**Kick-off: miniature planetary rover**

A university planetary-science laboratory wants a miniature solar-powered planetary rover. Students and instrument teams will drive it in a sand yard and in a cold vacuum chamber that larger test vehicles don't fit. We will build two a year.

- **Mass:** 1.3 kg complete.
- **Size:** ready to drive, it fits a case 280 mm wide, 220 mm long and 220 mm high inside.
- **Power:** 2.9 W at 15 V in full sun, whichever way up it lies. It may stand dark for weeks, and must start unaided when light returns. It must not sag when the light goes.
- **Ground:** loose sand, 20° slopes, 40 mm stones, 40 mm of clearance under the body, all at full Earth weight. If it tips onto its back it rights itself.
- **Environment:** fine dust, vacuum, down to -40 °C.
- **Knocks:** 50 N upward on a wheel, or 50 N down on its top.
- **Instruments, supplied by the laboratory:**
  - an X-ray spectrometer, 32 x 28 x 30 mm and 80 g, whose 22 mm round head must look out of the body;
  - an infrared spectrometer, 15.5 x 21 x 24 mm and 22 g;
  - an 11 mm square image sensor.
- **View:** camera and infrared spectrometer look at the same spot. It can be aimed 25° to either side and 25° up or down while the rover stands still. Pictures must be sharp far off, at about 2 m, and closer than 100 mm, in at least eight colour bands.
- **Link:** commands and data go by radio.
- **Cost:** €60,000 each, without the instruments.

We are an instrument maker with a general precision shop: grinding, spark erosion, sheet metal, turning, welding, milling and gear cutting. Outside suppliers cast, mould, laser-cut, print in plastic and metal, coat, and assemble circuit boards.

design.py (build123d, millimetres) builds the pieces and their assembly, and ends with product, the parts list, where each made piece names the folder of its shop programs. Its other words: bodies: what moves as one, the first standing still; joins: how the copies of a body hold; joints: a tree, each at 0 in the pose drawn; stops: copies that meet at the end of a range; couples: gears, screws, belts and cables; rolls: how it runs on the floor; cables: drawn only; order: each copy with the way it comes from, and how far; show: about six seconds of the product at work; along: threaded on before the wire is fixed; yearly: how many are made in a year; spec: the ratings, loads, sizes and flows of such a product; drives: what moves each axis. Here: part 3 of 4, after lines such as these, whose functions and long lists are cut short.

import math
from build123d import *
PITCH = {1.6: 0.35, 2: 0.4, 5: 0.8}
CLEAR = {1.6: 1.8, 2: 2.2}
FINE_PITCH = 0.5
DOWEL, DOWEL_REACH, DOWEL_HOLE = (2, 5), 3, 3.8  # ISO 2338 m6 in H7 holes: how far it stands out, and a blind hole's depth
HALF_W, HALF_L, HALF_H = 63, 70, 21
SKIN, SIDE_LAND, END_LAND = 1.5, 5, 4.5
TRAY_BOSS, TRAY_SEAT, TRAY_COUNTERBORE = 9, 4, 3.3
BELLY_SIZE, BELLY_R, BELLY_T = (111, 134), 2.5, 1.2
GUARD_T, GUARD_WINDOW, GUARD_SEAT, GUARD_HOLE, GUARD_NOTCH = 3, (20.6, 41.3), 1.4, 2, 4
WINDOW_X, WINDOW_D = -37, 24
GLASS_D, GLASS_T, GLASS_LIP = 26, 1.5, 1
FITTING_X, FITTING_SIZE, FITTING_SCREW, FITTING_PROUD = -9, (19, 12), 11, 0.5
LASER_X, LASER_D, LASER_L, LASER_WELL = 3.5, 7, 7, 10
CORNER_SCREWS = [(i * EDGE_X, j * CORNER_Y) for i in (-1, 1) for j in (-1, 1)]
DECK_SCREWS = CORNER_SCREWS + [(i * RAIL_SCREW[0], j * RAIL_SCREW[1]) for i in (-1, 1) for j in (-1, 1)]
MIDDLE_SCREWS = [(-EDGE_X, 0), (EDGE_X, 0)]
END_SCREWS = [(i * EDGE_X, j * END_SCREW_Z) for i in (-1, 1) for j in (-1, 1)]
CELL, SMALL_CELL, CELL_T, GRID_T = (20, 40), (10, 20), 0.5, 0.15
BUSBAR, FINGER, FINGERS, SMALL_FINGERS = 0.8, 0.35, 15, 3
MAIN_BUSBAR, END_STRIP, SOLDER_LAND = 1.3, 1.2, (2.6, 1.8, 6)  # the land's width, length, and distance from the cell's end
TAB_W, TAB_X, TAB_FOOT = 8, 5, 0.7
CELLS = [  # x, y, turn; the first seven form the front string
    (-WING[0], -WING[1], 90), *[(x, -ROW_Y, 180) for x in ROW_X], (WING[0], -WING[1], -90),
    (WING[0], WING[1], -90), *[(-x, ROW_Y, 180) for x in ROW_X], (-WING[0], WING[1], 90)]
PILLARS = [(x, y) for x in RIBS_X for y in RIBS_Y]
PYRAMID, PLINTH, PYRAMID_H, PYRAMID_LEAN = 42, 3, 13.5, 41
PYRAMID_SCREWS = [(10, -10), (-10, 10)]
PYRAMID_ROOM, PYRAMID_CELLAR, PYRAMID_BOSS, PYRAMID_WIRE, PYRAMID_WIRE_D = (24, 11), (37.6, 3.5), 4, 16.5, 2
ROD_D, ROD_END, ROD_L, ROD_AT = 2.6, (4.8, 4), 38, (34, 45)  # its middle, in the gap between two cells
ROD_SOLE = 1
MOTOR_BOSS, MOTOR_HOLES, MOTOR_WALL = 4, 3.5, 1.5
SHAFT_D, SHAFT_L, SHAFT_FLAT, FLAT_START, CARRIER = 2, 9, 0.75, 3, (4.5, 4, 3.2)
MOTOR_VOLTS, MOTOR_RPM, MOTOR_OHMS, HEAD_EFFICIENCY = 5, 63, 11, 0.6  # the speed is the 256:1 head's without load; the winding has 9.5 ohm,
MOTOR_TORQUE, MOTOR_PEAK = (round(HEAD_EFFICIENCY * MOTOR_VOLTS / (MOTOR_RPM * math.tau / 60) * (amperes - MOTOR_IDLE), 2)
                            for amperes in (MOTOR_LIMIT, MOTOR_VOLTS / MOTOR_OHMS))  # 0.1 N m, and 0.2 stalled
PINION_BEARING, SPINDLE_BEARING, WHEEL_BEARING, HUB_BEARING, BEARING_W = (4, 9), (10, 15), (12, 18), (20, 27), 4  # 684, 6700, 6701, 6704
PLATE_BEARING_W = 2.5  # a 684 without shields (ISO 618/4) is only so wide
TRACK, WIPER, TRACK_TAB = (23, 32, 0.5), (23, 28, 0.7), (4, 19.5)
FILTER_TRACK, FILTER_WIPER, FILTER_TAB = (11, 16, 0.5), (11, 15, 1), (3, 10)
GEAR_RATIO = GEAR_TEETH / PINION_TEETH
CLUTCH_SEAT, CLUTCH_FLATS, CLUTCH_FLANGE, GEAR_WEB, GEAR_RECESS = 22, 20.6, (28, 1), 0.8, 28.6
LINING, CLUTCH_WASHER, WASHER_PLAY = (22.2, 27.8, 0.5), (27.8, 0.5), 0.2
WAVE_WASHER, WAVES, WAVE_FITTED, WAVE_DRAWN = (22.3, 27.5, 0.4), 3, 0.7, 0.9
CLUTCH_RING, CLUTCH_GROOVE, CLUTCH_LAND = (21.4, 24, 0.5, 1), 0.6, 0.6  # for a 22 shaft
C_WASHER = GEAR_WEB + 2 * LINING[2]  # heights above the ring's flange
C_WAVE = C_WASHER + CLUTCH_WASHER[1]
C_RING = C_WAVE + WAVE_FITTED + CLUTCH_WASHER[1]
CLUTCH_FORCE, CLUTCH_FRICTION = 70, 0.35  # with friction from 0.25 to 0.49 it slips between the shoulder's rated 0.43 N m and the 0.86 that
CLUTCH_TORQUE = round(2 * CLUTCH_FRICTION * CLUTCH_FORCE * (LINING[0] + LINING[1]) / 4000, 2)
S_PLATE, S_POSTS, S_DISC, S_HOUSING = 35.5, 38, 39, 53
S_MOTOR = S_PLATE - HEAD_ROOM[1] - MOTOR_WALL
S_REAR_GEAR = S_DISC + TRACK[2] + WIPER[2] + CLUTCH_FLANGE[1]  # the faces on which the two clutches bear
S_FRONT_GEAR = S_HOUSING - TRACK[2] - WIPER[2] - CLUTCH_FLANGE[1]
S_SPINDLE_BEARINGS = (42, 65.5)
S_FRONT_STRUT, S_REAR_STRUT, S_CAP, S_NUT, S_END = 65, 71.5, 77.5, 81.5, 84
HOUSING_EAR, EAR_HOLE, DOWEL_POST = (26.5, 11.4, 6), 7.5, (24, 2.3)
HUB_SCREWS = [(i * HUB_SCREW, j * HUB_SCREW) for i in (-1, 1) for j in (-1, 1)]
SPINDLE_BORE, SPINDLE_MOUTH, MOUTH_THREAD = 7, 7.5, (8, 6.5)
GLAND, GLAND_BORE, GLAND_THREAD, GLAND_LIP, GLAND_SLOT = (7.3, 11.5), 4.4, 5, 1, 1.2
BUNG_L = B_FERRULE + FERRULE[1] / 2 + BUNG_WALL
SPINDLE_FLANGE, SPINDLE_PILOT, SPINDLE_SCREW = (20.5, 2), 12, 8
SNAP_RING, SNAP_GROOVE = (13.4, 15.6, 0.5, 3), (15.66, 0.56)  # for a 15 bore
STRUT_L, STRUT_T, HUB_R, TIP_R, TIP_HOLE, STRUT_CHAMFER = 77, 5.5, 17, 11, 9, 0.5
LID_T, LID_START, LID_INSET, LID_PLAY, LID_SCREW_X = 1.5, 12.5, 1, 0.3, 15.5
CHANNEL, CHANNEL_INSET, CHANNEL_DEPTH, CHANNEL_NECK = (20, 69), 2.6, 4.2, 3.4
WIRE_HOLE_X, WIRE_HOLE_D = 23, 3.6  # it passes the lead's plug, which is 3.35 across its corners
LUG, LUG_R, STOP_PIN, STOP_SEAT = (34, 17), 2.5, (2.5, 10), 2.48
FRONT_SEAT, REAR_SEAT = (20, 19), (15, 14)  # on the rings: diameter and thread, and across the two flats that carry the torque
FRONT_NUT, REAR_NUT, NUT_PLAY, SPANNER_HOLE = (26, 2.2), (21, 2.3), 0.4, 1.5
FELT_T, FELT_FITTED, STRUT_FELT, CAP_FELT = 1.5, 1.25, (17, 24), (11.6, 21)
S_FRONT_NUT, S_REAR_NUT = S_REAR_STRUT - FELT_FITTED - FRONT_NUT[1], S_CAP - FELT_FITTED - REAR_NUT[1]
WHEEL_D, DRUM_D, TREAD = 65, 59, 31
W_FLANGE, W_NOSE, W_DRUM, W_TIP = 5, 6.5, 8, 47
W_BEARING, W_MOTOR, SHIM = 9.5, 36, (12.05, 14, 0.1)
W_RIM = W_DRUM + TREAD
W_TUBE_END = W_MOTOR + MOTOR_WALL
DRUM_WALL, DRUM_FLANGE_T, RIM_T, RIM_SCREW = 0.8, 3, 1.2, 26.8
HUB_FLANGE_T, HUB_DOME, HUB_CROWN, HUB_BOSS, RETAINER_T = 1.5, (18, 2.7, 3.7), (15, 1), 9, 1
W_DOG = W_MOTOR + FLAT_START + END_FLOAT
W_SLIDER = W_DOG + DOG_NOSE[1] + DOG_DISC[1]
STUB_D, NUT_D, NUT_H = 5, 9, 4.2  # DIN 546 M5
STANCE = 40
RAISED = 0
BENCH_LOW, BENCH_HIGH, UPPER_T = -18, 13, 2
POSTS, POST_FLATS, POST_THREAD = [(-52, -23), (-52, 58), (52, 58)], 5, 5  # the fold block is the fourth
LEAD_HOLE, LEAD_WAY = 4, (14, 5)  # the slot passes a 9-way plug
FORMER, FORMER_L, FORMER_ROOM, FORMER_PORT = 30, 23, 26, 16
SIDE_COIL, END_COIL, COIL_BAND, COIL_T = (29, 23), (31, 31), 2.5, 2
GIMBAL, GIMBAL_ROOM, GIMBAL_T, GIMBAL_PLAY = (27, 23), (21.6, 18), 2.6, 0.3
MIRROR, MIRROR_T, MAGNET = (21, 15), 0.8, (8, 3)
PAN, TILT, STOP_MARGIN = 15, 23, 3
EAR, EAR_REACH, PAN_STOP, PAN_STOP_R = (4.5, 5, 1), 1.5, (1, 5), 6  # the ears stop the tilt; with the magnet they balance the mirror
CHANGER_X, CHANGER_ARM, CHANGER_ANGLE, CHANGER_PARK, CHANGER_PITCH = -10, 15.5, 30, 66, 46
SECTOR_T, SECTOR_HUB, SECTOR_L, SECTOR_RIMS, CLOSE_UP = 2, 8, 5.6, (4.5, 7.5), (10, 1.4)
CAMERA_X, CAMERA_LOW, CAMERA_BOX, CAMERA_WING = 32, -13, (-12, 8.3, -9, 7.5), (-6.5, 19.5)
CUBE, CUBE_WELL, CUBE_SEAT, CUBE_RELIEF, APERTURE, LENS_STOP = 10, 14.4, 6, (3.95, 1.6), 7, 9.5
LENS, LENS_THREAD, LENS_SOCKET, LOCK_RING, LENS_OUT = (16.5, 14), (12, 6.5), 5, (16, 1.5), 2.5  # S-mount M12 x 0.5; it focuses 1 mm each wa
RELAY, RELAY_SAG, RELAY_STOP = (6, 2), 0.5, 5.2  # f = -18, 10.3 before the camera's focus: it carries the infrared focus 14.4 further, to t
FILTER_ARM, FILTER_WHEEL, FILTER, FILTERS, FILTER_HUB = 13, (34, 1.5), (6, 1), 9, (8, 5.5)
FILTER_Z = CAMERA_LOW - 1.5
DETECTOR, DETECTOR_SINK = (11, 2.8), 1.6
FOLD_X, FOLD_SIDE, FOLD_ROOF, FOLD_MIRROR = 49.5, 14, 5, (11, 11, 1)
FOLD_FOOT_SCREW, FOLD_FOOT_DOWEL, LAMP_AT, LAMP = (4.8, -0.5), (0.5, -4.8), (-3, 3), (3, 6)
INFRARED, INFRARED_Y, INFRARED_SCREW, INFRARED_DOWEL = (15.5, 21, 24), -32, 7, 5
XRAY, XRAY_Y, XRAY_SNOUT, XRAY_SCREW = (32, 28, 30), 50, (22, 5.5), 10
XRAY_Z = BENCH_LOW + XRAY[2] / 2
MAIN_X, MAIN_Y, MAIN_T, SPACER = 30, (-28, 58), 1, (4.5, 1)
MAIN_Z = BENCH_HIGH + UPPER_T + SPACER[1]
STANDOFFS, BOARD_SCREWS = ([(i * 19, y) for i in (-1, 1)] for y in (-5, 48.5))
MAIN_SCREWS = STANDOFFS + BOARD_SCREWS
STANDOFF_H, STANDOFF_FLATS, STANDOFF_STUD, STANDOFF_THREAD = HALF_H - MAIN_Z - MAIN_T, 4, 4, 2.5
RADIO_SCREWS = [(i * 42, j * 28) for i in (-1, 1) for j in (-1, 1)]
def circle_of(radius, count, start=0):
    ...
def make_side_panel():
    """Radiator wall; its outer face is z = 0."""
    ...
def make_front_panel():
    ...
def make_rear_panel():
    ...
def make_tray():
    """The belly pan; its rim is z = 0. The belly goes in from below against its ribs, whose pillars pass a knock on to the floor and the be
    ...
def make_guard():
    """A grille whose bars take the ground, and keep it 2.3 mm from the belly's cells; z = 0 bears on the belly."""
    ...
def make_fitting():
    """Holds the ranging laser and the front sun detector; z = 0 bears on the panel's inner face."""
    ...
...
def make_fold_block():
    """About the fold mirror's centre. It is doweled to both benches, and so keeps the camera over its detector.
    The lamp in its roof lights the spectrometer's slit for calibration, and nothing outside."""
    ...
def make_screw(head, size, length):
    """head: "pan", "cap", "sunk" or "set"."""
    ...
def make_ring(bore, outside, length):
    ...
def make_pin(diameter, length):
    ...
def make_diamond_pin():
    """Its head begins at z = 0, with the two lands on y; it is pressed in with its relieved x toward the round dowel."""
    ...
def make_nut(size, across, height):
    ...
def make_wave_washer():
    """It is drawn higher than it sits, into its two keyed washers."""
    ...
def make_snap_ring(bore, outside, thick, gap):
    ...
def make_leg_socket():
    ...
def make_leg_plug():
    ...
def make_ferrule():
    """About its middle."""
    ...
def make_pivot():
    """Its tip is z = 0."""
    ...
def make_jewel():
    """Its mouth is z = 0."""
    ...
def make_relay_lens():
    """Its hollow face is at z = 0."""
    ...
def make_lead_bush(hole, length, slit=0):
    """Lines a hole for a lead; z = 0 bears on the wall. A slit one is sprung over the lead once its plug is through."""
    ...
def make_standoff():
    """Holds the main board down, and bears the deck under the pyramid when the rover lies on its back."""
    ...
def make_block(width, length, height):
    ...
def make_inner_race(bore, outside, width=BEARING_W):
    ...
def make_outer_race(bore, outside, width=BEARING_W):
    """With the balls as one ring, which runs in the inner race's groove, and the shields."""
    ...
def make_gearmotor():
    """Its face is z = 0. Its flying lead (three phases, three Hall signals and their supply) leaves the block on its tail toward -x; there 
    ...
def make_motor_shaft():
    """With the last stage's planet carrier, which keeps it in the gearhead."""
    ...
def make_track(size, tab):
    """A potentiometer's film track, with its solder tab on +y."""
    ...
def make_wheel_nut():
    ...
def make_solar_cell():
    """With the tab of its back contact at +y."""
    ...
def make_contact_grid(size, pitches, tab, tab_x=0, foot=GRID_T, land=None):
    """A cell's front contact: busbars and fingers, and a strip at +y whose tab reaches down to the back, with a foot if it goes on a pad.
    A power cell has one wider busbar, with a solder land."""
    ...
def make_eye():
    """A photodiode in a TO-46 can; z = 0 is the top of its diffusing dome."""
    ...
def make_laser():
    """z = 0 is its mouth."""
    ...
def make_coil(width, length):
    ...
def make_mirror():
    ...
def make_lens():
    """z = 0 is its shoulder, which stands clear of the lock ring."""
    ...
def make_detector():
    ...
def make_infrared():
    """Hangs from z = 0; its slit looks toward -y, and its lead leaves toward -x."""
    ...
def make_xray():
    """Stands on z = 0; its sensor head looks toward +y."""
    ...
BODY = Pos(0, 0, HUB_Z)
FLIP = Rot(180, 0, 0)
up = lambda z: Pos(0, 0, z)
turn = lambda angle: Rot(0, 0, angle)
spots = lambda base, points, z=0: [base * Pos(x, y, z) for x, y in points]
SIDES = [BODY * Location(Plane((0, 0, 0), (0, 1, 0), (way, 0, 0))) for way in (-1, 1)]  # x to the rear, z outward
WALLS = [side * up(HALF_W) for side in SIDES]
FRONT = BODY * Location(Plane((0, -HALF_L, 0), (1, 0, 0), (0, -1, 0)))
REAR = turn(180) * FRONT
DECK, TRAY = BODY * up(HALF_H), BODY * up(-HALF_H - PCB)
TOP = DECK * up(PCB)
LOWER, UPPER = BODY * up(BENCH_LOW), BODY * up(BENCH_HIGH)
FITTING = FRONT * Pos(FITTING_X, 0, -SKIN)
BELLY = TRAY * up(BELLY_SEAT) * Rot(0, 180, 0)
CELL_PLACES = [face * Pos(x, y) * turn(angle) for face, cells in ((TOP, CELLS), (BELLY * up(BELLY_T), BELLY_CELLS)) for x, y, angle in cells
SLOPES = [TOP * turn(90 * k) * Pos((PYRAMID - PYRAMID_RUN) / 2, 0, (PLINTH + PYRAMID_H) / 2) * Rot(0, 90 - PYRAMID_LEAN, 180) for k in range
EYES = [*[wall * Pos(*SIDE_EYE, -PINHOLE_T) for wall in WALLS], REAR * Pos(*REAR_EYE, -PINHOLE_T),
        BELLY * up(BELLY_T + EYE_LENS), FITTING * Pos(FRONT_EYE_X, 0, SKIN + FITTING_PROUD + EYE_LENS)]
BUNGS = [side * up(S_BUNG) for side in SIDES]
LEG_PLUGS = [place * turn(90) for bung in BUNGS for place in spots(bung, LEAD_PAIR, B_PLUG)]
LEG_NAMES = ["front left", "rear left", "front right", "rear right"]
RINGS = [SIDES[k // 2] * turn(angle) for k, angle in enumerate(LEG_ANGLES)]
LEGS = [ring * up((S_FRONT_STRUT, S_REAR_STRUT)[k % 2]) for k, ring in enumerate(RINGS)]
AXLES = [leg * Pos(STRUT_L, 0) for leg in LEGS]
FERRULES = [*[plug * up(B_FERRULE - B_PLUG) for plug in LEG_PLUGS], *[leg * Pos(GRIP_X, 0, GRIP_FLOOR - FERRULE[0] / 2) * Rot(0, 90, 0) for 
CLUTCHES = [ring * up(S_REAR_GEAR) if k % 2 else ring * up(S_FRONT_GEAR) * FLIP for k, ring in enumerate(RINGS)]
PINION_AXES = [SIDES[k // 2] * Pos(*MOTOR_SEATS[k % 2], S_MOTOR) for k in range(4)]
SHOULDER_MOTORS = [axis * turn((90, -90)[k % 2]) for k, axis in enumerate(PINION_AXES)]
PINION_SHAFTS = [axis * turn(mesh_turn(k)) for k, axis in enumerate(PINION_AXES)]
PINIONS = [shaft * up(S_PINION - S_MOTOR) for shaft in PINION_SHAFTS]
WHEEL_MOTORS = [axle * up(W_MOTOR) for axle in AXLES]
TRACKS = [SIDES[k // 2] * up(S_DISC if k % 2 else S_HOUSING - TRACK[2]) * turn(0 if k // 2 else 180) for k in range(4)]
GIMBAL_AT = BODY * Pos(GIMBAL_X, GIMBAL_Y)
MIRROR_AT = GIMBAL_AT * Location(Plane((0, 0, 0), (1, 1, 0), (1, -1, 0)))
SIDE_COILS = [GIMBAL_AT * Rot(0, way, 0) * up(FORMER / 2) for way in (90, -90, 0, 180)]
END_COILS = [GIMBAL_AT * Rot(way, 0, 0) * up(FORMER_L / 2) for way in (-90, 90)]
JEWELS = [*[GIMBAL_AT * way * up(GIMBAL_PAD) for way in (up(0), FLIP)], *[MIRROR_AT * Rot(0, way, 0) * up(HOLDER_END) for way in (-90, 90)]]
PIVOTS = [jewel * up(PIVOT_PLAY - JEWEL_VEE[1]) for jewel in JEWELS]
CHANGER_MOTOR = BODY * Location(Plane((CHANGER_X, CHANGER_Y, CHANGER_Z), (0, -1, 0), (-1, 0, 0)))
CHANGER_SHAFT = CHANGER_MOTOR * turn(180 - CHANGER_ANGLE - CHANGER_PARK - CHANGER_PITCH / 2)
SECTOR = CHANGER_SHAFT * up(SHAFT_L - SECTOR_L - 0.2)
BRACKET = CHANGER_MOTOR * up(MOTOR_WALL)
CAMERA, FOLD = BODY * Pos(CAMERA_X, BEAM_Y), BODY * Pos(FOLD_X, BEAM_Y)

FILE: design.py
DIAMOND_PINS = [bench * Location(Plane((x, y, 0), (u - x, v - y, 0), (0, 0, inward))) * up(-DOWEL_REACH)
                for bench, inward, pins, dowels in ((LOWER, -1, LOWER_DIAMOND, LOWER_ROUND), (UPPER, 1, UPPER_DIAMOND, UPPER_ROUND))
                for (x, y), (u, v) in zip(pins, dowels)]
LENS_MOUNT = CAMERA * Pos(CAMERA_BOX[0], 0) * Rot(0, -90, 0)
FILTER_MOTOR = BODY * Pos(*FILTER_AT, CAMERA_LOW + MOTOR_WALL) * FLIP

FILTER_SHAFT = FILTER_MOTOR * turn(-90)
FILTER_DISC = FILTER_SHAFT * up(CAMERA_LOW + MOTOR_WALL - FILTER_Z)
MOTORS = [*SHOULDER_MOTORS, *WHEEL_MOTORS, CHANGER_MOTOR, FILTER_MOTOR]
SHAFTS = [*PINION_SHAFTS, *WHEEL_MOTORS, CHANGER_SHAFT, FILTER_SHAFT]
SHAFT_SCREWS = [place * Pos(SHAFT_FLAT + 3, 0, z) * Rot(0, 90, 0) for place, z in ((SECTOR, SECTOR_SCREW), (FILTER_DISC, FILTER_SCREW))]
PINION_BEARINGS, PLATE_BEARINGS = ([axis * up(s - S_MOTOR) for axis in PINION_AXES] for s in (S_HOUSING, S_PLATE))
HUB_BEARINGS = [side * up(s) for side in SIDES for s in (S_HOUSING, HALF_W - BEARING_W)]
SPINDLE_BEARINGS = [side * up(s) for side in SIDES for s in S_SPINDLE_BEARINGS]
WHEEL_BEARINGS = [axle * up(w) for axle in AXLES for w in (W_BEARING, W_TUBE_END - BEARING_W)]


def copies(piece, places):
    return [place * piece for place in places]


def screws(head, size, length, places):
    return copies(make_screw(head, size, length), places)


if __name__ == "__main__":
    assembly = Compound(children=[
        # body
        LOWER * make_lower_bench(),  # Lower bench-1
        UPPER * make_upper_bench(),  # Upper bench-1
        *copies(make_bench_post(), spots(LOWER, POSTS)),  # Bench post
        *copies(make_side_panel(), WALLS),  # Side panel
        FRONT * make_front_panel(),  # Front panel-1
        REAR * make_rear_panel(),  # Rear panel-1
        TRAY * make_tray(),  # Tray-1
        REAR * Pos(0, XRAY_Z, XRAY_Y + XRAY[1] / 2 - HALF_L) * make_snout_felt(),  # Snout felt-1
        FITTING * make_fitting(),  # Front fitting-1
        FRONT * Pos(WINDOW_X, 0, -GLASS_LIP - GLASS_T) * make_ring(0, GLASS_D, GLASS_T),  # Window-1
        FITTING * Pos(LASER_X, 0, SKIN) * make_laser(),  # Laser-1
        *copies(make_eye(), EYES),  # Sun detector
        *screws("pan", 1.6, 5, spots(FRONT, END_SCREWS) + spots(REAR, END_SCREWS)),  # Panel screw
        *screws("pan", 1.6, 4, spots(FITTING, [(0, -FITTING_SCREW), (0, FITTING_SCREW)], SKIN)),  # Fitting screw
        *screws("cap", 1.6, 8, [p * FLIP for p in spots(TRAY, CORNER_SCREWS, -TRAY_SEAT)]),  # Tray screw
        *screws("sunk", 1.6, 6, [p * FLIP for p in spots(BODY, FOOT_SCREWS + OPTICS_SCREWS, -HALF_H)]),  # Bench screw
        *screws("sunk", 2, 6, [p * FLIP for p in spots(BODY, POSTS + XRAY_SCREWS, -HALF_H)]),  # Foot screw
        *screws("pan", 2, 6, spots(UPPER, POSTS, UPPER_T)),  # Post screw
        *screws("cap", 1.6, 5, spots(UPPER, HANGER_SCREWS, UPPER_T)),  # Hanger screw
        *copies(make_pin(*DOWEL), spots(LOWER, LOWER_ROUND, DOWEL_REACH - DOWEL[1]) + spots(UPPER, UPPER_ROUND, -DOWEL_REACH)),  # Bench dowel
        *copies(make_diamond_pin(), DIAMOND_PINS),  # Diamond pin
        UPPER * Pos(*LAMP_HOLE, UPPER_T) * make_lead_bush(LEAD_HOLE, UPPER_T),  # Upper bush-1
        # boards
        BODY * up(MAIN_Z) * make_main_board(),  # Main board-1
        *copies(make_ring(CLEAR[2], *SPACER), spots(UPPER, MAIN_SCREWS, UPPER_T)),  # Board spacer
        *screws("pan", 2, 4, spots(BODY, BOARD_SCREWS, MAIN_Z + MAIN_T)),  # Board screw
        *copies(make_standoff(), spots(BODY, STANDOFFS, MAIN_Z + MAIN_T)),  # Standoff
        BODY * up(-HALF_H) * Rot(0, 180, 0) * make_radio_board(),  # Radio board-1
        *screws("pan", 2, 4, [p * FLIP for p in spots(TRAY, RADIO_SCREWS)]),  # Radio screw
        # deck and belly
        DECK * make_deck(),  # Deck-1
        BELLY * make_belly(),  # Belly-1
        BELLY * up(BELLY_T) * make_guard(),  # Guard-1
        *screws("pan", 1.6, 6, spots(BELLY, PILLARS, BELLY_T + GUARD_SEAT)),  # Guard screw
        *copies(make_solar_cell(), CELL_PLACES),  # Solar cell
        *copies(make_contact_grid(CELL, (1, FINGERS + 1), TAB_W, TAB_X, TAB_FOOT, SOLDER_LAND), CELL_PLACES),  # Contact grid
        TOP * make_pyramid(),  # Pyramid-1
        *copies(make_block(*SMALL_CELL, CELL_T), SLOPES),  # Small cell
        *copies(make_contact_grid(SMALL_CELL, (SMALL_FINGERS + 1, 1), SMALL_CELL[0]), SLOPES),  # Small grid
        *copies(make_lead_bush(PYRAMID_WIRE_D, 3), [p * FLIP for p in spots(TOP, circle_of(PYRAMID_WIRE, 4), PYRAMID_CELLAR[1])]),  # Pyramid bush
        TOP * up(PYRAMID_H) * make_aerial_bush(),  # Aerial bush-1
        TOP * up(PYRAMID_H - AERIAL_DROP) * make_aerial(),  # Aerial-1
        TOP * Pos(ROD_AT[0], ROD_AT[1] + ROD_L / 2, ROD_SOLE) * Rot(90, 0, 0) * make_deck_rod(),  # Deck rod-1
        *screws("pan", 1.6, 4, spots(TOP, DECK_SCREWS)),  # Deck screw
        *screws("pan", 1.6, 3, spots(TOP, MIDDLE_SCREWS)),  # Short deck screw
        *screws("pan", 1.6, 16, spots(TOP, PYRAMID_SCREWS, PYRAMID_H)),  # Pyramid screw
        *copies(make_nut(1.6, 3.2, 1.3), [p * FLIP for p in spots(DECK, PYRAMID_SCREWS)]),  # Pyramid nut
        # gearmotors: four shoulders, four wheels, lens changer, filter wheel
        *copies(make_gearmotor(), MOTORS),  # Gearmotor
        *copies(make_motor_shaft(), SHAFTS),  # Motor shaft
        *screws("set", 1.6, 3, SHAFT_SCREWS),  # Shaft screw
        *screws("pan", 1.6, 4, [p for m in MOTORS[:4] + MOTORS[8:] for p in spots(m, MOTOR_SCREWS, MOTOR_WALL)]),  # Motor screw
        # shoulders
        *copies(make_housing(), [side * up(S_POSTS) for side in SIDES]),  # Shoulder housing
        *copies(make_motor_plate(), [side * up(S_PLATE) for side in SIDES]),  # Motor plate
        *copies(make_spindle(), [side * up(S_PLATE) for side in SIDES]),  # Spindle
        *copies(make_front_ring(), [ring * up(S_FRONT_GEAR) for ring in RINGS[::2]]),  # Front ring
        *copies(make_rear_ring(), [ring * up(S_REAR_GEAR) for ring in RINGS[1::2]]),  # Rear ring
        *copies(make_ring_gear(), [clutch * up(LINING[2]) for clutch in CLUTCHES]),  # Ring gear
        *copies(make_clutch_lining(), [clutch * up(z) for clutch in CLUTCHES for z in (0, LINING[2] + GEAR_WEB)]),  # Clutch lining
        *copies(make_clutch_washer(), [clutch * up(z) for clutch in CLUTCHES for z in (C_WASHER, C_WAVE + WAVE_FITTED)]),  # Clutch washer
        *copies(make_wave_washer(), [clutch * up(C_WAVE + (WAVE_FITTED - WAVE_DRAWN) / 2) for clutch in CLUTCHES]),  # Wave washer
        *copies(make_snap_ring(*CLUTCH_RING), [clutch * up(C_RING) for clutch in CLUTCHES]),  # Clutch ring
        *copies(make_front_pinion(), PINIONS[::2]),  # Front pinion
        *copies(make_rear_pinion(), PINIONS[1::2]),  # Rear pinion
        *copies(make_inner_race(*PINION_BEARING), PINION_BEARINGS),  # Pinion bearing inner
        *copies(make_outer_race(*PINION_BEARING), PINION_BEARINGS),  # Pinion bearing outer
        *copies(make_inner_race(*PINION_BEARING, PLATE_BEARING_W), PLATE_BEARINGS),  # Plate bearing inner
        *copies(make_outer_race(*PINION_BEARING, PLATE_BEARING_W), PLATE_BEARINGS),  # Plate bearing outer
        *copies(make_inner_race(*HUB_BEARING), HUB_BEARINGS),  # Hub bearing inner
        *copies(make_outer_race(*HUB_BEARING), HUB_BEARINGS),  # Hub bearing outer
        *copies(make_inner_race(*SPINDLE_BEARING), SPINDLE_BEARINGS),  # Spindle bearing inner
        *copies(make_outer_race(*SPINDLE_BEARING), SPINDLE_BEARINGS),  # Spindle bearing outer
        *copies(make_bearing_spacer(), [side * up(S_SPINDLE_BEARINGS[0] + BEARING_W) for side in SIDES]),  # Bearing spacer
        *copies(make_hub_spacer(), [side * up(S_HOUSING + BEARING_W) for side in SIDES]),  # Hub spacer
        *copies(make_snap_ring(*SNAP_RING), [ring * up(S_SPINDLE_BEARINGS[0] - SNAP_RING[2]) for ring in RINGS[1::2]]),  # Snap ring
        *copies(make_pin(*DOWEL), [side * Pos(DOWEL_POST[0], 0, S_POSTS + DOWEL_REACH - DOWEL[1]) for side in SIDES]),  # Plate dowel
        *copies(make_track(TRACK, TRACK_TAB), TRACKS),  # Potentiometer track
        *copies(make_ring(*WIPER), [clutch * up(-CLUTCH_FLANGE[1] - WIPER[2]) for clutch in CLUTCHES]),  # Potentiometer wiper
        *copies(make_spindle_bung(), [bung * turn(angle) for bung in BUNGS for angle in (0, 180)]),  # Spindle bung
        *copies(make_lead_gland(), [bung * up(BUNG_L) for bung in BUNGS]),  # Lead gland
        *copies(make_ferrule(), FERRULES),  # Lead ferrule
        *copies(make_leg_socket(), LEG_PLUGS),  # Leg socket
        *copies(make_leg_plug(), LEG_PLUGS),  # Leg plug
        *copies(make_strut_felt(), [side * up(S_REAR_STRUT - FELT_FITTED) for side in SIDES]),  # Strut felt
        *copies(make_cap_felt(), [side * up(S_CAP - FELT_FITTED) for side in SIDES]),  # Cap felt
        *copies(make_hub_cap(), [side * up(S_CAP) for side in SIDES]),  # Hub cap
        *copies(make_hub_nut(), [side * up(S_NUT) for side in SIDES]),  # Hub nut
        *screws("pan", 2, 6, [p for wall in WALLS for p in spots(wall, HUB_SCREWS)]),  # Hub screw
        *screws("cap", 2, 8, [p * FLIP for side in SIDES for p in spots(side, HUB_SCREWS, S_PLATE)]),  # Plate screw
        *screws("cap", 1.6, 5, [p * FLIP for side in SIDES for p in spots(side, SPINDLE_SCREWS, S_PLATE - SPINDLE_FLANGE[1])]),  # Spindle screw
        # struts
        *copies(make_front_strut(), LEGS[::2]),  # Front strut
        *copies(make_rear_strut(), LEGS[1::2]),  # Rear strut
        *copies(make_strut_lid(), LEGS),  # Strut lid
        *copies(make_lead_bush(WIRE_HOLE_D, STRUT_T - CHANNEL_DEPTH, slit=0.3), [leg * Pos(WIRE_HOLE_X, 0, CHANNEL_DEPTH) * FLIP for leg in LEGS]),  # Strut bush
        *copies(make_pin(*STOP_PIN), [p for leg in LEGS[1::2] for p in spots(leg, [(LUG[0], -LUG[1]), LUG], STRUT_T - STOP_PIN[1])]),  # Stop pin
        *copies(make_front_strut_nut(), [ring * up(S_FRONT_NUT) for ring in RINGS[::2]]),  # Front strut nut
        *copies(make_rear_strut_nut(), [ring * up(S_REAR_NUT) for ring in RINGS[1::2]]),  # Rear strut nut
        *screws("sunk", 1.6, 8, [p * FLIP for axle in AXLES for p in spots(axle, TUBE_SCREWS)]),  # Tube screw
        *screws("sunk", 1.6, 5, [leg * Pos(LID_SCREW_X, 0) * FLIP for leg in LEGS]),  # Lid screw
        # wheels
        *copies(make_motor_tube(), [axle * up(W_FLANGE) for axle in AXLES]),  # Motor tube
        *copies(make_retainer(), [axle * up(W_TUBE_END) for axle in AXLES]),  # Retainer
        *copies(make_ring(*SHIM), [axle * up(W_BEARING - SHIM[2]) for axle in AXLES]),  # Wheel shim
        *copies(make_inner_race(*WHEEL_BEARING), WHEEL_BEARINGS),  # Wheel bearing inner
        *copies(make_outer_race(*WHEEL_BEARING), WHEEL_BEARINGS),  # Wheel bearing outer
        *copies(make_inner_cap(), [axle * up(W_NOSE) for axle in AXLES]),  # Inner cap
        *copies(make_right_hand_drum(), [AXLES[k] * up(W_DRUM) for k in (0, 3)]),  # Right-hand drum
        *copies(make_left_hand_drum(), [AXLES[k] * up(W_DRUM) for k in (1, 2)]),  # Left-hand drum
        *copies(make_drive_dog(), [axle * up(W_DOG) for axle in AXLES]),  # Drive dog
        *copies(make_drive_slider(), [axle * up(W_SLIDER) for axle in AXLES]),  # Drive slider
        *copies(make_drive_hub(), [axle * up(W_TUBE_END) for axle in AXLES]),  # Drive hub
        *copies(make_cone(), [axle * up(W_RIM) for axle in AXLES]),  # Cone
        *copies(make_wheel_nut(), [axle * up(W_TIP) for axle in AXLES]),  # Wheel nut
        *screws("pan", 1.6, 5, [p for axle in AXLES for p in spots(axle, MOTOR_SCREWS, W_TUBE_END + RETAINER_T)]),  # Retainer screw
        *screws("pan", 1.6, 5, [p for axle in AXLES for p in spots(axle, SLEEVE_SCREWS, W_TUBE_END + HUB_FLANGE_T)]),  # Sleeve screw
        *screws("cap", 1.6, 4, [p for axle in AXLES for p in spots(axle, RIM_SCREWS, W_DRUM + DRUM_FLANGE_T + RIM_T)]),  # Rim screw
        # pointing mirror
        GIMBAL_AT * make_coil_former(),  # Coil former-1
        *copies(make_coil(*SIDE_COIL), SIDE_COILS),  # Coil
        *copies(make_coil(*END_COIL), END_COILS),  # End coil
        MIRROR_AT * make_gimbal_ring(),  # Gimbal ring-1
        MIRROR_AT * make_mirror_holder(),  # Mirror holder-1
        MIRROR_AT * up(GIMBAL_T / 2) * make_mirror(),  # Mirror-1
        MIRROR_AT * up(GIMBAL_T / 2 - MAGNET[1]) * make_pin(*MAGNET),  # Magnet-1
        *copies(make_jewel(), JEWELS),  # Jewel
        *copies(make_pivot(), PIVOTS[:2]),  # Pan pin
        *copies(make_pivot(), PIVOTS[2:]),  # Tilt pin
        *copies(make_pin(*PAN_STOP), spots(GIMBAL_AT, PAN_STOPS, FORMER / 2 - PAN_STOP[1])),  # Pan stop
        # lens changer, camera, spectrometers
        BRACKET * make_changer_bracket(),  # Changer bracket-1
        *copies(make_pin(*STOP_PIN), spots(CHANGER_MOTOR, CHANGER_STOPS, SHAFT_L - STOP_PIN[1])),  # Changer stop
        SECTOR * make_lens_sector(),  # Lens sector-1
        *copies(make_ring(0, *CLOSE_UP), spots(SECTOR, SECTOR_LENSES, SECTOR_L - SECTOR_T)),  # Close-up lens
        CAMERA * make_camera_body(),  # Camera body-1
        LENS_MOUNT * up(LENS_OUT) * make_lens(),  # Camera lens-1
        LENS_MOUNT * make_ring(LENS_THREAD[0], *LOCK_RING),  # Lock ring-1
        CAMERA * Pos(CAMERA_BOX[1] - RELAY[1], 0) * Rot(0, 90, 0) * make_relay_lens(),  # Relay lens-1
        CAMERA * up(-CUBE / 2) * make_block(CUBE, CUBE, CUBE),  # Beam splitter-1
        FILTER_DISC * make_filter_wheel(),  # Filter wheel-1
        *copies(make_ring(0, *FILTER), spots(FILTER_DISC, circle_of(FILTER_ARM, FILTERS, 180))),  # Filter
        BODY * Pos(*FILTER_AT, CAMERA_LOW - FILTER_TRACK[2]) * make_track(FILTER_TRACK, FILTER_TAB),  # Filter track-1
        FILTER_DISC * FLIP * make_ring(*FILTER_WIPER),  # Filter wiper-1
        CAMERA * up(BENCH_LOW - DETECTOR_SINK) * make_detector(),  # Detector-1
        FOLD * make_fold_block(),  # Fold block-1
        FOLD * Location(Plane((0, 0, 0), (0, 0, 1), (1, -1, 0))) * make_block(*FOLD_MIRROR),  # Fold mirror-1
        FOLD * Pos(*LAMP_AT, BENCH_HIGH - LAMP[1] - 0.5) * make_pin(*LAMP),  # Lamp-1
        UPPER * Pos(FOLD_X, INFRARED_Y) * make_infrared(),  # Infrared spectrometer-1
        LOWER * Pos(0, XRAY_Y) * make_xray(),  # X-ray spectrometer-1
    ])


# ================================================================ product
def made(name, material="aluminium 6061-T6", finish="aluminium", **more):
    return {name: {"folder": name.lower().replace(" ", "_").replace("-", "_"), "material": material, "finish": finish, **more}}


def bought(what, finish, material, grams, *names, **more):
    return {name: {"bought": what, "finish": finish, "material": material, "grams": grams, **more} for name in names}


def standard(what, *names):
    return {name: {"bought": what, "finish": "stainless steel"} for name in names}


def thread(male, size, start, end, pitch=None):
    return {"male": male, "d": size, "pitch": pitch or PITCH[size], "from": list(start), "to": list(end)}


def fine(male, size, start, end):
    return thread(male, size, (0, 0, start), (0, 0, end), FINE_PITCH)


def sunk_screw(name, length):
    return bought(f"countersunk screw ISO 7046 M1.6x{length} A2", "stainless steel", "stainless steel 304", round(0.04 + 0.012 * length, 2), name,
                  threads=[thread(True, 1.6, (0, 0, -1), (0, 0, -length))])


def bearing(name, number, size, grams, width=BEARING_W):
    what = f"ball bearing {number} C3 {size[0]}x{size[1]}x{width}, 440C, dry film" + ", PTFE lip seals" * number.endswith("RS")
    return {**bought(what, "steel", "stainless steel 420", 0.4 * grams, f"{name} inner"), **bought(what, "steel", "stainless steel 420", 0.6 * grams, f"{name} outer")}


def nth(k, *names, each=1):
    """The copies of these pieces that belong to set k, counted from 0."""
    return [f"{name}-{k * each + n + 1}" for name in names for n in range(each)]


def point(place, x=0, y=0, z=0):
    return [round(v, 3) for v in (place * Pos(x, y, z)).position]


def way(place, x=0, y=0, z=1):
    return [round(v, 4) for v in (place * Pos(x, y, z)).position - place.position]


def put(names, direction, travel=15):
    return {"put": [names] if isinstance(names, str) else names, "from": list(direction), "travel": travel}


def group(name, *steps):
    return {"group": name, "steps": [{"put": steps[0]}, *steps[1:]]}


def of_leg(k, name):
    """The copy of a piece that comes in a front and a rear kind."""
    return f"{('Front', 'Rear')[k % 2]} {name}-{k // 2 + 1}"


DRUMS = ["Right-hand drum-1", "Left-hand drum-1", "Left-hand drum-2", "Right-hand drum-2"]

X, Y, Z = [1, 0, 0], [0, 1, 0], [0, 0, 1]
minus = lambda v: [-c for c in v]
BLACK = "black paint"
GEARMOTOR = "brushless gear motor 10 mm, three-phase with Hall sensors and detent, 5 V 0.45 A stalled, 256:1, 0.1 N m at 0.25 A, flying lead, vacuum grade"
POTENTIOMETER = "hollow-shaft film potentiometer {} mm, 10k, endless, 360 deg"
SOLAR_CELL = "solar cell 20 x 40, 2.2 V 0.1 A, with contact grid, two strain-relief tabs and cover glass"
LEG_CONNECTOR = "nano strip connector, 8-way, 0.64 pitch, keyed, 1 A"
SUN_CELL = "solar cell 10 x 20, 0.5 V 0.05 A, with contact grid, wrap-round tab and cover glass"

# A cell and its grid are one bought part; the grid lies under the cover glass and is drawn on top of it
# A cell's back is bedded in silicone; only its two tabs are soldered, and their relief loops are not drawn
# The gimbal's pins are not magnetic, so that the magnet doesn't pull on them. Every screw and nut is set with thread locker
pieces = {
    **made("Lower bench"), **made("Upper bench"), **made("Bench post"), **made("Side panel"), **made("Front panel"), **made("Rear panel"),
    **made("Tray"), **made("Front fitting"), **made("Pyramid", finish=BLACK),
    **made("Main board", "FR4", "green plastic"), **made("Radio board", "FR4", "green plastic"), **made("Deck", "FR4", "black plastic"),
    **made("Belly", "FR4", "black plastic"), **made("Spindle bung", "PC", "black plastic"),
    **{name: piece for felt in ("Strut felt", "Cap felt", "Snout felt") for name, piece in made(felt, "felt", "dark grey felt").items()},
    **made("Aerial bush", "PC", "black plastic"), **made("Deck rod", "PA12", "#e4e6d2 plastic"), **made("Guard", "PA12", "black plastic"),
    **made("Lead gland", "acetal (POM)", "black plastic", threads=[fine(True, MOUTH_THREAD[0], GLAND[1] - GLAND_THREAD, GLAND[1])]),
    **made("Shoulder housing"), **made("Motor plate"),
    **made("Spindle", "titanium grade 2", "titanium", threads=[fine(True, SPINDLE_BEARING[0], S_NUT - S_PLATE - 1, S_END - S_PLATE),
                                                                fine(False, MOUTH_THREAD[0], S_END - S_PLATE - MOUTH_THREAD[1], S_END - S_PLATE)]),
    **made("Front ring", "stainless steel 303", "stainless steel", threads=[fine(True, FRONT_SEAT[0], FRONT_RING_END - FRONT_NUT[1] - 0.5, FRONT_RING_END)]),
    **made("Rear ring", "stainless steel 303", "stainless steel", threads=[fine(True, REAR_SEAT[0], REAR_RING_END - REAR_NUT[1] - 0.5, REAR_RING_END)]),
    **made("Ring gear", "brass C360", "brass"), **made("Clutch lining", "phenolic laminate", "#6b4423 plastic"),
    **made("Clutch washer", "stainless steel 304", "stainless steel"),
    **made("Front strut nut", threads=[fine(False, FRONT_SEAT[0], 0, FRONT_NUT[1])]), **made("Rear strut nut", threads=[fine(False, REAR_SEAT[0], 0, REAR_NUT[1])]),
    **made("Front pinion", "stainless steel 303", "stainless steel"), **made("Rear pinion", "stainless steel 303", "stainless steel"),
    **made("Hub cap"), **made("Bearing spacer", "titanium grade 2", "titanium"), **made("Hub spacer"),
    **made("Hub nut", "stainless steel 303", "stainless steel", threads=[fine(False, SPINDLE_BEARING[0], 0, S_END - S_NUT)]),
    **made("Front strut"), **made("Rear strut"), **made("Strut lid"), **made("Motor tube"), **made("Retainer"), **made("Inner cap"),
    **made("Right-hand drum"), **made("Left-hand drum"), **made("Drive hub", "aluminium 7075-T6"), **made("Cone"),
    **made("Drive dog", "stainless steel 303", "stainless steel"), **made("Drive slider", "acetal (POM)", "white plastic"),
    **made("Coil former", finish=BLACK), **made("Gimbal ring", finish=BLACK), **made("Mirror holder", finish=BLACK),
    **made("Changer bracket", finish=BLACK), **made("Lens sector", finish=BLACK), **made("Camera body", finish=BLACK),
    **made("Filter wheel", finish=BLACK), **made("Fold block", finish=BLACK),
    **bought(GEARMOTOR, "stainless steel", "stainless steel 304", 9.7, "Gearmotor", threads=[thread(False, 1.6, (x, y, 0), (x, y, -3.5)) for x, y in MOTOR_SCREWS]),
    **bought(GEARMOTOR, "steel", "stainless steel 420", 0.3, "Motor shaft"),
    **bearing("Hub bearing", "6704-2RS", HUB_BEARING, 5.5), **bearing("Spindle bearing", "6700-2RS", SPINDLE_BEARING, 1.9),
    **bearing("Wheel bearing", "6701-2RS", WHEEL_BEARING, 3), **bearing("Pinion bearing", "684-ZZ", PINION_BEARING, 1),
    **bearing("Plate bearing", "684", PINION_BEARING, 0.6, PLATE_BEARING_W),
    **bought("bearing shim 12 x 14 x 0.1, picked to leave 0.02 of end play", "stainless steel", "stainless steel 304", 0.03, "Wheel shim"),
    **bought(POTENTIOMETER.format(TRACK[1]), "#7a4a12 plastic", "FR4", 0.4, "Potentiometer track"),
    **bought(POTENTIOMETER.format(TRACK[1]), "gold", "phosphor bronze", 0.4, "Potentiometer wiper"),
    **bought(POTENTIOMETER.format(FILTER_TRACK[1]), "#7a4a12 plastic", "FR4", 0.1, "Filter track"),
    **bought(POTENTIOMETER.format(FILTER_TRACK[1]), "gold", "phosphor bronze", 0.2, "Filter wiper"),
    **bought(f"wave washer 22.3 x 27.5 x 0.4, 17-7PH, three waves, 1.5 free, {CLUTCH_FORCE} N at 0.7", "stainless steel", "stainless spring steel 301", 0.64,
             "Wave washer", flexible=True),
    **bought("flat snap ring for a 22 shaft, 0.5 thick", "stainless steel", "stainless spring steel 301", 0.37, "Clutch ring", flexible=True),
    **bought("flat snap ring for a 15 bore, 0.5 thick", "stainless steel", "stainless spring steel 301", 0.19, "Snap ring", flexible=True),
    **bought(LEG_CONNECTOR, "black plastic", "PPS-GF40", 0.05, "Leg socket", "Leg plug"),
    **bought("strain-relief ferrule 2 x 2 x 3, crimped square on a lead's jacket and aramid core", "tin", "brass C260", 0.07, "Lead ferrule"),
    **bought("hairpin whip aerial of superelastic NiTi wire 0.4, with tinned feet", "tin", "titanium grade 2", 0.14, "Aerial"),
    **bought(SOLAR_CELL, "#2b2f78 plastic", "glass", 1.1, "Solar cell"), **bought(SOLAR_CELL, "silver", "copper", 0.15, "Contact grid"),
    **bought(SUN_CELL, "#2f6aa0 plastic", "glass", 0.3, "Small cell"), **bought(SUN_CELL, "silver", "copper", 0.05, "Small grid"),
    **bought("silica window 26 x 1.5", "clear", "glass", 1.8, "Window"),
    **bought("laser diode module 7 x 7, 3 V 30 mA", "chrome", "brass C360", 1.5, "Laser"),
    **bought("photodiode TO-46 with diffusing dome", "chrome", "stainless steel 304", 0.3, "Sun detector"),
    **bought("self-bonded air coil 29 x 23 x 2, 250 turns, 42 ohm", "black plastic", "copper", 2.3, "Coil"),
    **bought("self-bonded air coil 31 x 31 x 2, 250 turns, 50 ohm", "black plastic", "copper", 2.8, "End coil"),
    **bought("sapphire vee jewel 1.5 x 1.2, 80 deg", "clear", "glass", 0.01, "Jewel"),
    **bought("instrument cone pivot 1 x 4, 55 deg, tip radius 0.05, hard and not magnetic", "stainless steel", "stainless steel 304", 0.02, "Pan pin", "Tilt pin"),
    **bought("elliptical mirror 21 x 15 x 0.8", "chrome", "glass", 0.44, "Mirror"),
    **bought("close-up lens 10 mm, for 2 m and for 70 mm", "clear", "glass", 0.27, "Close-up lens"),
    **bought("triplet lens 30 mm f/2, S-mount", "black plastic", "aluminium 6061-T6", 7, "Camera lens", threads=[fine(True, LENS_THREAD[0], 0, -LENS_THREAD[1])]),
    **bought("S-mount lock ring M12 x 0.5", "black plastic", "aluminium 6061-T6", 0.35, "Lock ring", threads=[fine(False, LENS_THREAD[0], 0, LOCK_RING[1])]),
    **bought("plano-concave lens 6 mm, f = -18, infrared coated", "clear", "glass", 0.12, "Relay lens"),
    **bought("dichroic beam splitter cube 10 mm", "clear", "glass", 2.5, "Beam splitter"),
    **bought("band filter 6 x 1", "clear", "glass", 0.07, "Filter"),
    **bought("image sensor module 256 x 256, 3.3 V 20 mA", "black plastic", "FR4", 1, "Detector"),
    **bought("gold mirror 11 x 11 x 1", "gold", "glass", 0.3, "Fold mirror"),
    **bought("calibration lamp T1, 5 V 20 mA", "clear", "glass", 0.1, "Lamp"),
    **bought("infrared point spectrometer 0.9 to 1.7 um, 5 V 60 mA", "gold", "aluminium 6061-T6", 22, "Infrared spectrometer",
             threads=[thread(False, 1.6, (x, y, 0), (x, y, -4.5)) for x, y in INFRARED_SCREWS]),
    **bought("alpha X-ray spectrometer, 5 V 40 mA", "gold", "aluminium 6061-T6", 80, "X-ray spectrometer",
             threads=[thread(False, 2, (i * XRAY_SCREW, 0, 0), (i * XRAY_SCREW, 0, 4.5)) for i in (-1, 1)]),
    **bought("slotted round nut DIN 546 M5 A2", "stainless steel", "stainless steel 304", 1.3, "Wheel nut", threads=[thread(False, 5, (0, 0, 0), (0, 0, NUT_H))]),
    **bought("spacer M2 x 1", "aluminium", "aluminium 6061-T6", 0.03, "Board spacer"),
    **bought("hex standoff M2 x 4, male-female, 4 across flats", "brass", "brass C360", 0.5, "Standoff", threads=[thread(True, 2, (0, 0, 0), (0, 0, -STANDOFF_STUD))]),
    **bought("cable bush 4 x 2, nylon", "white plastic", "PA6", 0.02, "Upper bush"),
    **bought("slit cable bush 3.6 x 1.3, nylon", "grey plastic", "PA6", 0.01, "Strut bush"), **bought("cable bush 2 x 3, nylon", "white plastic", "PA6", 0.01, "Pyramid bush"),
    **bought("diamond locating pin, ground, shank 2.02 h6 for a 2 H7 hole, head 1.95 with lands of 0.5, 5 long", "stainless steel", "stainless steel 304", 0.09, "Diamond pin"),
    **sunk_screw("Bench screw", 6), **sunk_screw("Tube screw", 8), **sunk_screw("Lid screw", 5),
    **standard("MAGNET 8x3", "Magnet"), **standard("ISO2338 1x5", "Pan stop"), **standard("ISO2338 2.5x10", "Stop pin", "Changer stop"),
    **standard("ISO2338 2x5", "Bench dowel", "Plate dowel"), **standard("ISO7045 M1.6x16", "Pyramid screw"), **standard("ISO4032 M1.6", "Pyramid nut"),
    **standard("ISO7045 M1.6x3", "Short deck screw"), **standard("ISO7045 M1.6x6", "Guard screw"),
    **standard("ISO7045 M1.6x4", "Fitting screw", "Deck screw", "Motor screw"),
    **standard("ISO7045 M1.6x5", "Panel screw", "Retainer screw", "Sleeve screw"), **standard("ISO7045 M2x4", "Radio screw", "Board screw"),
    **standard("ISO7045 M2x6", "Post screw", "Hub screw"), **standard("ISO10642 M2x6", "Foot screw"),
    **standard("ISO4762 M1.6x4", "Rim screw"), **standard("ISO4762 M1.6x5", "Hanger screw", "Spindle screw"), **standard("ISO4762 M1.6x8", "Tray screw"),
    **standard("ISO4762 M2x8", "Plate screw"), **standard("ISO4026 M1.6x3", "Shaft screw"),
}

COILS = nth(0, "Coil", each=4) + nth(0, "End coil", each=2)
DOWELS, DIAMONDS = nth(0, "Bench dowel", each=len(LOWER_ROUND + UPPER_ROUND)), nth(0, "Diamond pin", each=len(DIAMOND_PINS))
IN_LOWER = DOWELS[:len(LOWER_ROUND)] + DIAMONDS[:len(LOWER_DIAMOND)]
IN_UPPER = DOWELS[len(LOWER_ROUND):] + DIAMONDS[len(LOWER_DIAMOND):]
bodies = {"body": ["Lower bench-1"]}
joints, couples, drives = [], [], []
joins = [
    ["Window-1", "Front panel-1", "glue"], ["Laser-1", "Front fitting-1", "glue"], ["Upper bush-1", "Upper bench-1", "glue"],
    ["Belly-1", "Tray-1", "glue"],  # a bead of silicone on the ledge keeps sand out; the guard's screws hold it
    *[[f"Sun detector-{n + 1}", host, "glue"] for n, host in enumerate(["Side panel-1", "Side panel-2", "Rear panel-1", "Belly-1", "Front fitting-1"])],
    *[[contact, board, how] for n, board in enumerate(("Deck-1", "Belly-1")) for piece, how in (("Solar cell", "glue"), ("Contact grid", "solder"))
      for contact in nth(n, piece, each=len(CELLS))],
    *[[bonded, "Pyramid-1", "glue"] for bonded in nth(0, "Small cell", "Pyramid bush", each=4)],
    *[[*nth(n, "Small grid", "Small cell"), "glue"] for n in range(4)],  # plated on by the cell's maker
    ["Aerial bush-1", "Pyramid-1", "glue"], ["Aerial-1", "Aerial bush-1", "glue"], ["Aerial-1", "Deck-1", "solder"], ["Deck rod-1", "Deck-1", "glue"],
    *[[bonded, "Coil former-1", "glue"] for bonded in COILS + nth(0, "Pan pin", "Pan stop", each=2)],
    *[[bonded, "Gimbal ring-1", "glue"] for bonded in nth(0, "Tilt pin", "Jewel", each=2)],
    *[[bonded, "Mirror holder-1", "glue"] for bonded in nth(0, "Mirror", "Magnet") + nth(1, "Jewel", each=2)],
    *[[dowel, bench, "press"] for bench, dowels in (("Lower bench-1", IN_LOWER), ("Upper bench-1", IN_UPPER)) for dowel in dowels],
    *[[*nth(side, "Plate dowel", "Motor plate"), "press"] for side in (0, 1)],
    *[[pin, "Changer bracket-1", "press"] for pin in nth(0, "Changer stop", each=2)],
    *[[lens, "Lens sector-1", "glue"] for lens in nth(0, "Close-up lens", each=2)],
    *[[bonded, "Filter wheel-1", "glue"] for bonded in nth(0, "Filter", each=FILTERS) + ["Filter wiper-1"]],
    *[[bonded, "Camera body-1", "glue"] for bonded in nth(0, "Beam splitter", "Relay lens", "Filter track")],
    ["Detector-1", "Lower bench-1", "glue"], ["Fold mirror-1", "Fold block-1", "glue"], ["Lamp-1", "Fold block-1", "glue"],
]

for k, leg in enumerate(LEG_NAMES):
    side, rear = divmod(k, 2)
    kind = ("Hub bearing", "Spindle bearing")[rear]
    turning, housing = nth(side, f"{kind} {('inner', 'outer')[rear]}", each=2), f"Shoulder housing-{side + 1}"
    pins = nth(side, "Stop pin", each=2) if rear else []
    bodies[f"{leg} strut"] = [of_leg(k, "strut"), of_leg(k, "ring"), of_leg(k, "strut nut"), *turning, *pins,
                              *nth(side, *(("Hub spacer", "Strut felt"), ("Snap ring", "Cap felt"))[rear]),
                              *nth(k, "Ring gear", "Wave washer", "Clutch ring", "Strut lid", "Strut bush", "Lid screw", "Potentiometer wiper", "Motor tube", "Retainer"),
                              *nth(k, "Clutch lining", "Clutch washer", "Wheel bearing inner", "Retainer screw", each=2),
                              *nth(k, "Wheel shim"), *nth(k, "Tube screw", each=3), *nth(k + 4, "Gearmotor", "Lead ferrule")]
    bodies[f"{leg} wheel"] = [DRUMS[k], *nth(k, "Inner cap", "Drive dog", "Drive slider", "Drive hub", "Cone", "Wheel nut"), *nth(k, "Wheel bearing outer", each=2),
                              *nth(k, "Sleeve screw", each=3), *nth(k, "Rim screw", each=4), *nth(k + 4, "Motor shaft")]
    bodies[f"{leg} pinion"] = [of_leg(k, "pinion"), *nth(k, "Pinion bearing inner", "Plate bearing inner", "Motor shaft")]
    middle = 90 if rear else STANCE - RAISED if leg == "front right" else 0  # the rear struts go on over the back to right the rover
    joints += [  # a strut has its full turn together with the other of its side; alone it has 258 degrees between the stop pins
        {"name": f"{leg} shoulder", "type": "hinge", "on": "body", "moves": f"{leg} strut", "at": point(LEGS[k]), "axis": X, "range": [middle - 180, middle + 180]},
        {"name": f"{leg} wheel", "type": "hinge", "on": f"{leg} strut", "moves": f"{leg} wheel", "at": point(AXLES[k], z=W_DRUM + TREAD / 2), "axis": X},
        {"name": f"{leg} pinion", "type": "hinge", "on": "body", "moves": f"{leg} pinion", "at": point(SHOULDER_MOTORS[k]), "axis": X}]
    couples.append({"follows": f"{leg} pinion", "drive": f"{leg} shoulder", "ratio": -GEAR_RATIO, "between": [of_leg(k, "pinion"), f"Ring gear-{k + 1}"]})
    drives += [  # the spur stage passes 97%, and the clutch sets the peak; the speeds are those without load
        {"joint": f"{leg} shoulder", "by": nth(k, "Gearmotor", "Motor shaft"), "rated": round(0.97 * GEAR_RATIO * MOTOR_TORQUE, 2),
         "peak": CLUTCH_TORQUE, "speed": round(6 * MOTOR_RPM / GEAR_RATIO)},
        {"joint": f"{leg} wheel", "by": nth(k + 4, "Gearmotor", "Motor shaft"), "rated": MOTOR_TORQUE, "peak": MOTOR_PEAK, "speed": 6 * MOTOR_RPM}]
    joins += [*[[race, of_leg(k, "ring") if rear else housing, "glue"] for race in nth(side, f"{kind} outer", each=2)],
              *[[race, f"Inner cap-{k + 1}", "glue"] for race in nth(k, "Wheel bearing outer", each=2)], [f"Pinion bearing outer-{k + 1}", housing, "glue"],
              *[[pin, of_leg(k, "strut"), "press"] for pin in pins], [f"Strut bush-{k + 1}", of_leg(k, "strut"), "glue"],
              *[[f"Snap ring-{side + 1}", of_leg(k, "ring"), "snap"]] * rear, [f"Clutch ring-{k + 1}", of_leg(k, "ring"), "snap"],
              *[[lining, f"Ring gear-{k + 1}", "glue"] for lining in nth(k, "Clutch lining", each=2)],
              [f"Plate bearing outer-{k + 1}", f"Motor plate-{side + 1}", "glue"], [*nth(k, "Leg plug", "Leg socket"), "press"],  # its contacts grip
              [f"Potentiometer wiper-{k + 1}", of_leg(k, "ring"), "glue"],
              [f"Potentiometer track-{k + 1}", f"Motor plate-{side + 1}" if rear else housing, "glue"]]

bodies.update({
    "gimbal": ["Gimbal ring-1", *nth(0, "Tilt pin", "Jewel", each=2)], "mirror": [*nth(0, "Mirror holder", "Mirror", "Magnet"), *nth(1, "Jewel", each=2)],
    "lens sector": ["Lens sector-1", *nth(0, "Close-up lens", each=2), *nth(8, "Motor shaft"), "Shaft screw-1"],
    "filter wheel": ["Filter wheel-1", "Filter wiper-1", *nth(0, "Filter", each=FILTERS), *nth(9, "Motor shaft"), "Shaft screw-2"]})
joints += [
    {"name": "mirror pan", "type": "hinge", "on": "body", "moves": "gimbal", "at": point(GIMBAL_AT), "axis": Z, "range": [-PAN, PAN]},
    {"name": "mirror tilt", "type": "hinge", "on": "gimbal", "moves": "mirror", "at": point(GIMBAL_AT), "axis": way(MIRROR_AT, 1, 0, 0), "range": [-TILT, TILT]},
    {"name": "lens changer", "type": "hinge", "on": "body", "moves": "lens sector", "at": point(SECTOR), "axis": minus(X), "range": [0, CHANGER_PARK + CHANGER_PITCH]},
    {"name": "filter wheel", "type": "hinge", "on": "body", "moves": "filter wheel", "at": point(FILTER_DISC), "axis": Z}]
stops = [{"joint": "lens changer", "at": at, "between": ["Lens sector-1", f"Changer stop-{n + 1}"]} for n, at in enumerate((0, CHANGER_PARK + CHANGER_PITCH))]
drives += [  # a coil pair gives 0.36 mT at 60 mA, the magnet has 0.14 A m2; the jewels' friction is a hundredth of that torque
    {"joint": "mirror pan", "by": ["Coil-1", "Magnet-1"], "with": "mirror tilt", "rated": 5e-5, "peak": 5e-5, "speed": 60},
    {"joint": "mirror tilt", "by": ["Coil-3", "Magnet-1"], "with": "mirror pan", "rated": 5e-5, "peak": 5e-5, "speed": 60},
    *[{"joint": name, "by": nth(k, "Gearmotor", "Motor shaft"), "rated": MOTOR_TORQUE, "peak": MOTOR_PEAK, "speed": 6 * MOTOR_RPM}
      for k, name in ((8, "lens changer"), (9, "filter wheel"))]]


def set_screw(n):
    return put(f"Shaft screw-{n + 1}", way(SHAFT_SCREWS[n]), 6)


def clutch_steps(k):
    out = way(CLUTCHES[k])
    linings, washers = (nth(k, name, each=2) for name in ("Clutch lining", "Clutch washer"))
    return [group(f"gear {k}", nth(k, "Ring gear"), put(linings[0], minus(out)), put(linings[1], out)),
            *[put(name, out, 40) for name in (f"@gear {k}", washers[0], f"Wave washer-{k + 1}", washers[1], f"Clutch ring-{k + 1}")]]


def shoulder_steps(side):
    out, front, rear = way(SIDES[side]), 2 * side, 2 * side + 1
    back = minus(out)
    races = lambda kind, n: nth(2 * side + n, f"{kind} bearing inner", f"{kind} bearing outer")
    return [
        group(f"rear ring {side}", [of_leg(rear, "ring")], *clutch_steps(rear), put(races("Spindle", 1), back, 35), put(nth(side, "Bearing spacer"), back, 30),
              put(races("Spindle", 0), back), put(nth(side, "Snap ring"), back), put(nth(rear, "Potentiometer wiper"), back)),
        group(f"front ring {side}", [of_leg(front, "ring")], *clutch_steps(front), put(nth(front, "Potentiometer wiper"), out, 25)),
        group(f"housing {side}", nth(side, "Shoulder housing"), put(races("Hub", 0), back, 25), *[put(races("Pinion", n), back, 25) for n in (0, 1)],
              put(nth(front, "Potentiometer track"), back, 20), put(f"@front ring {side}", back, 40), put(nth(side, "Hub spacer"), out, 20), put(races("Hub", 1), out)),
        group(f"shoulder {side}", nth(side, "Motor plate"), put(nth(side, "Plate dowel"), out), put(nth(side, "Spindle"), back, 55),
              put(nth(side, "Spindle screw", each=3), back), *[put(nth(k, "Gearmotor", "Motor shaft"), back) for k in (front, rear)],
              put(nth(side, "Motor screw", each=4), out), *[put(races("Plate", n), out) for n in (0, 1)], put(nth(rear, "Potentiometer track"), out, 50),
              put(f"@rear ring {side}", out, 50), put(of_leg(rear, "pinion"), out), put(of_leg(front, "pinion"), out),
              put(f"@housing {side}", out, 55), put(nth(side, "Plate screw", each=4), back)),
        put(f"@shoulder {side}", Z, 40), put(nth(side, "Bench screw", each=2), minus(Z))]


def leg_steps(k):
    out = way(LEGS[k])
    back = minus(out)
    races = lambda n: nth(2 * k + n, "Wheel bearing inner", "Wheel bearing outer")
    pins = [put(nth(k // 2, "Stop pin", each=2), back)] if k % 2 else []
    return [
        group(f"rim {k}", nth(k, "Inner cap"), put(races(0), back), put(DRUMS[k], back, 40), put(nth(k, "Rim screw", each=4), out, 35)),
        group(f"wheel {k}", nth(k, "Motor tube"), put(nth(k + 4, "Gearmotor", "Motor shaft"), back, 45), put(nth(k, "Wheel shim"), out, 40),
              put(f"@rim {k}", out, 45), put(races(1), out), put(nth(k, "Retainer"), out), put(nth(k, "Retainer screw", each=2), out),
              *[put(name, out) for name in nth(k, "Drive dog", "Drive slider", "Drive hub")],
              put(nth(k, "Sleeve screw", each=3), out), put(nth(k, "Cone"), out), put(nth(k, "Wheel nut"), out)),
        group(f"leg {k}", [of_leg(k, "strut")], *pins, put(f"@wheel {k}", out), put(nth(k, "Strut bush") + nth(k + 4, "Lead ferrule"), back),
              put(nth(k, "Strut lid"), back), put(nth(k, "Tube screw", each=3) + nth(k, "Lid screw"), back)),
        put(f"@leg {k}", out, 30), put(of_leg(k, "strut nut"), out, 20), put(nth(k // 2, ("Strut felt", "Cap felt")[k % 2]), out, 20)]


def hub_steps(side):
    """The legs' leads pass cap, nut and gland, and are plugged outside the spindle; the bung shuts round them, and goes in."""
    out, across, legs = way(SIDES[side]), way(SIDES[side], 0, 1, 0), (2 * side, 2 * side + 1)
    lower, upper = nth(side, "Spindle bung", each=2)
    return [
        *[put(name, out) for name in nth(side, "Hub cap", "Hub nut")],
        *[group(f"connector {k}", nth(k, "Leg socket"), put(nth(k, "Leg plug"), out)) for k in legs],
        group(f"bung {side}", [lower], *[put(name, across) for k in legs for name in (f"@connector {k}", f"Lead ferrule-{k + 1}")], put(upper, across)),
        put(f"@bung {side}", out, 35), put(nth(side, "Lead gland"), out)]


def hang(unit, n):
    """A unit goes on its dowels under the upper bench, and is screwed at once."""
    return put(unit, minus(Z)), put(nth(n, "Hanger screw", each=2), Z)


order = [
    {"put": ["Lower bench-1"]}, put(IN_LOWER, Z), put("Detector-1", Z),
    group("mirror", ["Mirror holder-1"], put("Mirror-1", way(MIRROR_AT)), put("Magnet-1", minus(way(MIRROR_AT))),
          *[put(nth(n, "Jewel"), way(JEWELS[n])) for n in (2, 3)]),
    group("gimbal", ["Gimbal ring-1"], *[put(nth(n, "Jewel"), way(JEWELS[n])) for n in (0, 1)], put("@mirror", minus(way(MIRROR_AT))),
          *[put(nth(n, "Tilt pin"), way(JEWELS[n + 2])) for n in (0, 1)]),
    group("pointing mirror", ["Coil former-1"], put("@gimbal", minus(Y), 35), put("Pan pin-1", Z), put("Pan pin-2", minus(Z)), put(nth(0, "Pan stop", each=2), Z),
          *[put(coil, way(place)) for coil, place in zip(COILS, SIDE_COILS + END_COILS)]),
    put("@pointing mirror", Z), put(nth(2, "Bench screw", each=2), minus(Z)),
    group("sector", ["Lens sector-1"], put(nth(0, "Close-up lens", each=2), X)),
    group("changer", ["Changer bracket-1"], put(nth(8, "Gearmotor", "Motor shaft"), X), put(nth(4, "Motor screw", each=2), minus(X)),
          put("@sector", minus(X)), set_screw(0), put(nth(0, "Changer stop", each=2), X)),
    put("@changer", Z, 40), put("Bench screw-7", minus(Z)),
    *shoulder_steps(0), *shoulder_steps(1),
    *[step for n in range(len(POSTS)) for step in (put(nth(n, "Bench post"), Z, 40), put(nth(n, "Foot screw"), minus(Z)))],
    put("X-ray spectrometer-1", Z, 40), put(["Foot screw-4", "Foot screw-5"], minus(Z)), put("Snout felt-1", Y),
    group("filters", ["Filter wheel-1"], put(nth(0, "Filter", each=FILTERS) + ["Filter wiper-1"], Z)),
    group("lens", ["Camera lens-1"], put("Lock ring-1", X)),
    group("camera", ["Camera body-1"], put("Beam splitter-1", Z, 25), put("Relay lens-1", X), put("@lens", minus(X)), put(nth(9, "Gearmotor", "Motor shaft"), Z, 40),
          put(nth(5, "Motor screw", each=2), minus(Z)), put("Filter track-1", minus(Z)), put("@filters", minus(Z)), set_screw(1)),
    group("fold", ["Fold block-1"], put("Fold mirror-1", [-1, 1, 0])),
    group("upper bench", ["Upper bench-1"], put("Upper bush-1", Z), put(IN_UPPER, minus(Z)),
          *hang("@fold", 0), *hang("Infrared spectrometer-1", 1), *hang("@camera", 2), put("Lamp-1", Z)),
    {"put": ["@upper bench"], "path": [[0, 0, 10], [7, 0, 0], [0, 0, 40]]}, put(nth(0, "Post screw", each=len(POSTS)), Z), put("Bench screw-8", minus(Z)),
    put(nth(0, "Board spacer", each=4), Z), put("Main board-1", Z), put(nth(0, "Board screw", "Standoff", each=2), Z),
    put("Radio board-1", minus(Z)), put(nth(0, "Radio screw", each=4), minus(Z)),
    *[step for side, wall in enumerate(WALLS) for step in (
        group(f"side {side}", nth(side, "Side panel"), put(nth(side, "Sun detector"), minus(way(wall)))),
        put(f"@side {side}", way(wall), 35), put(nth(side, "Hub screw", each=4), way(wall)))],
    group("fitting", ["Front fitting-1"], put(["Laser-1", "Sun detector-5"], Y)),
    group("front", ["Front panel-1"], put("Window-1", Y), put("@fitting", Y), put(nth(0, "Fitting screw", each=2), minus(Y))),
    put("@front", minus(Y)), put(nth(0, "Panel screw", each=4), minus(Y)),
    group("rear", ["Rear panel-1"], put("Sun detector-3", minus(Y))), put("@rear", Y), put(nth(1, "Panel screw", each=4), Y),
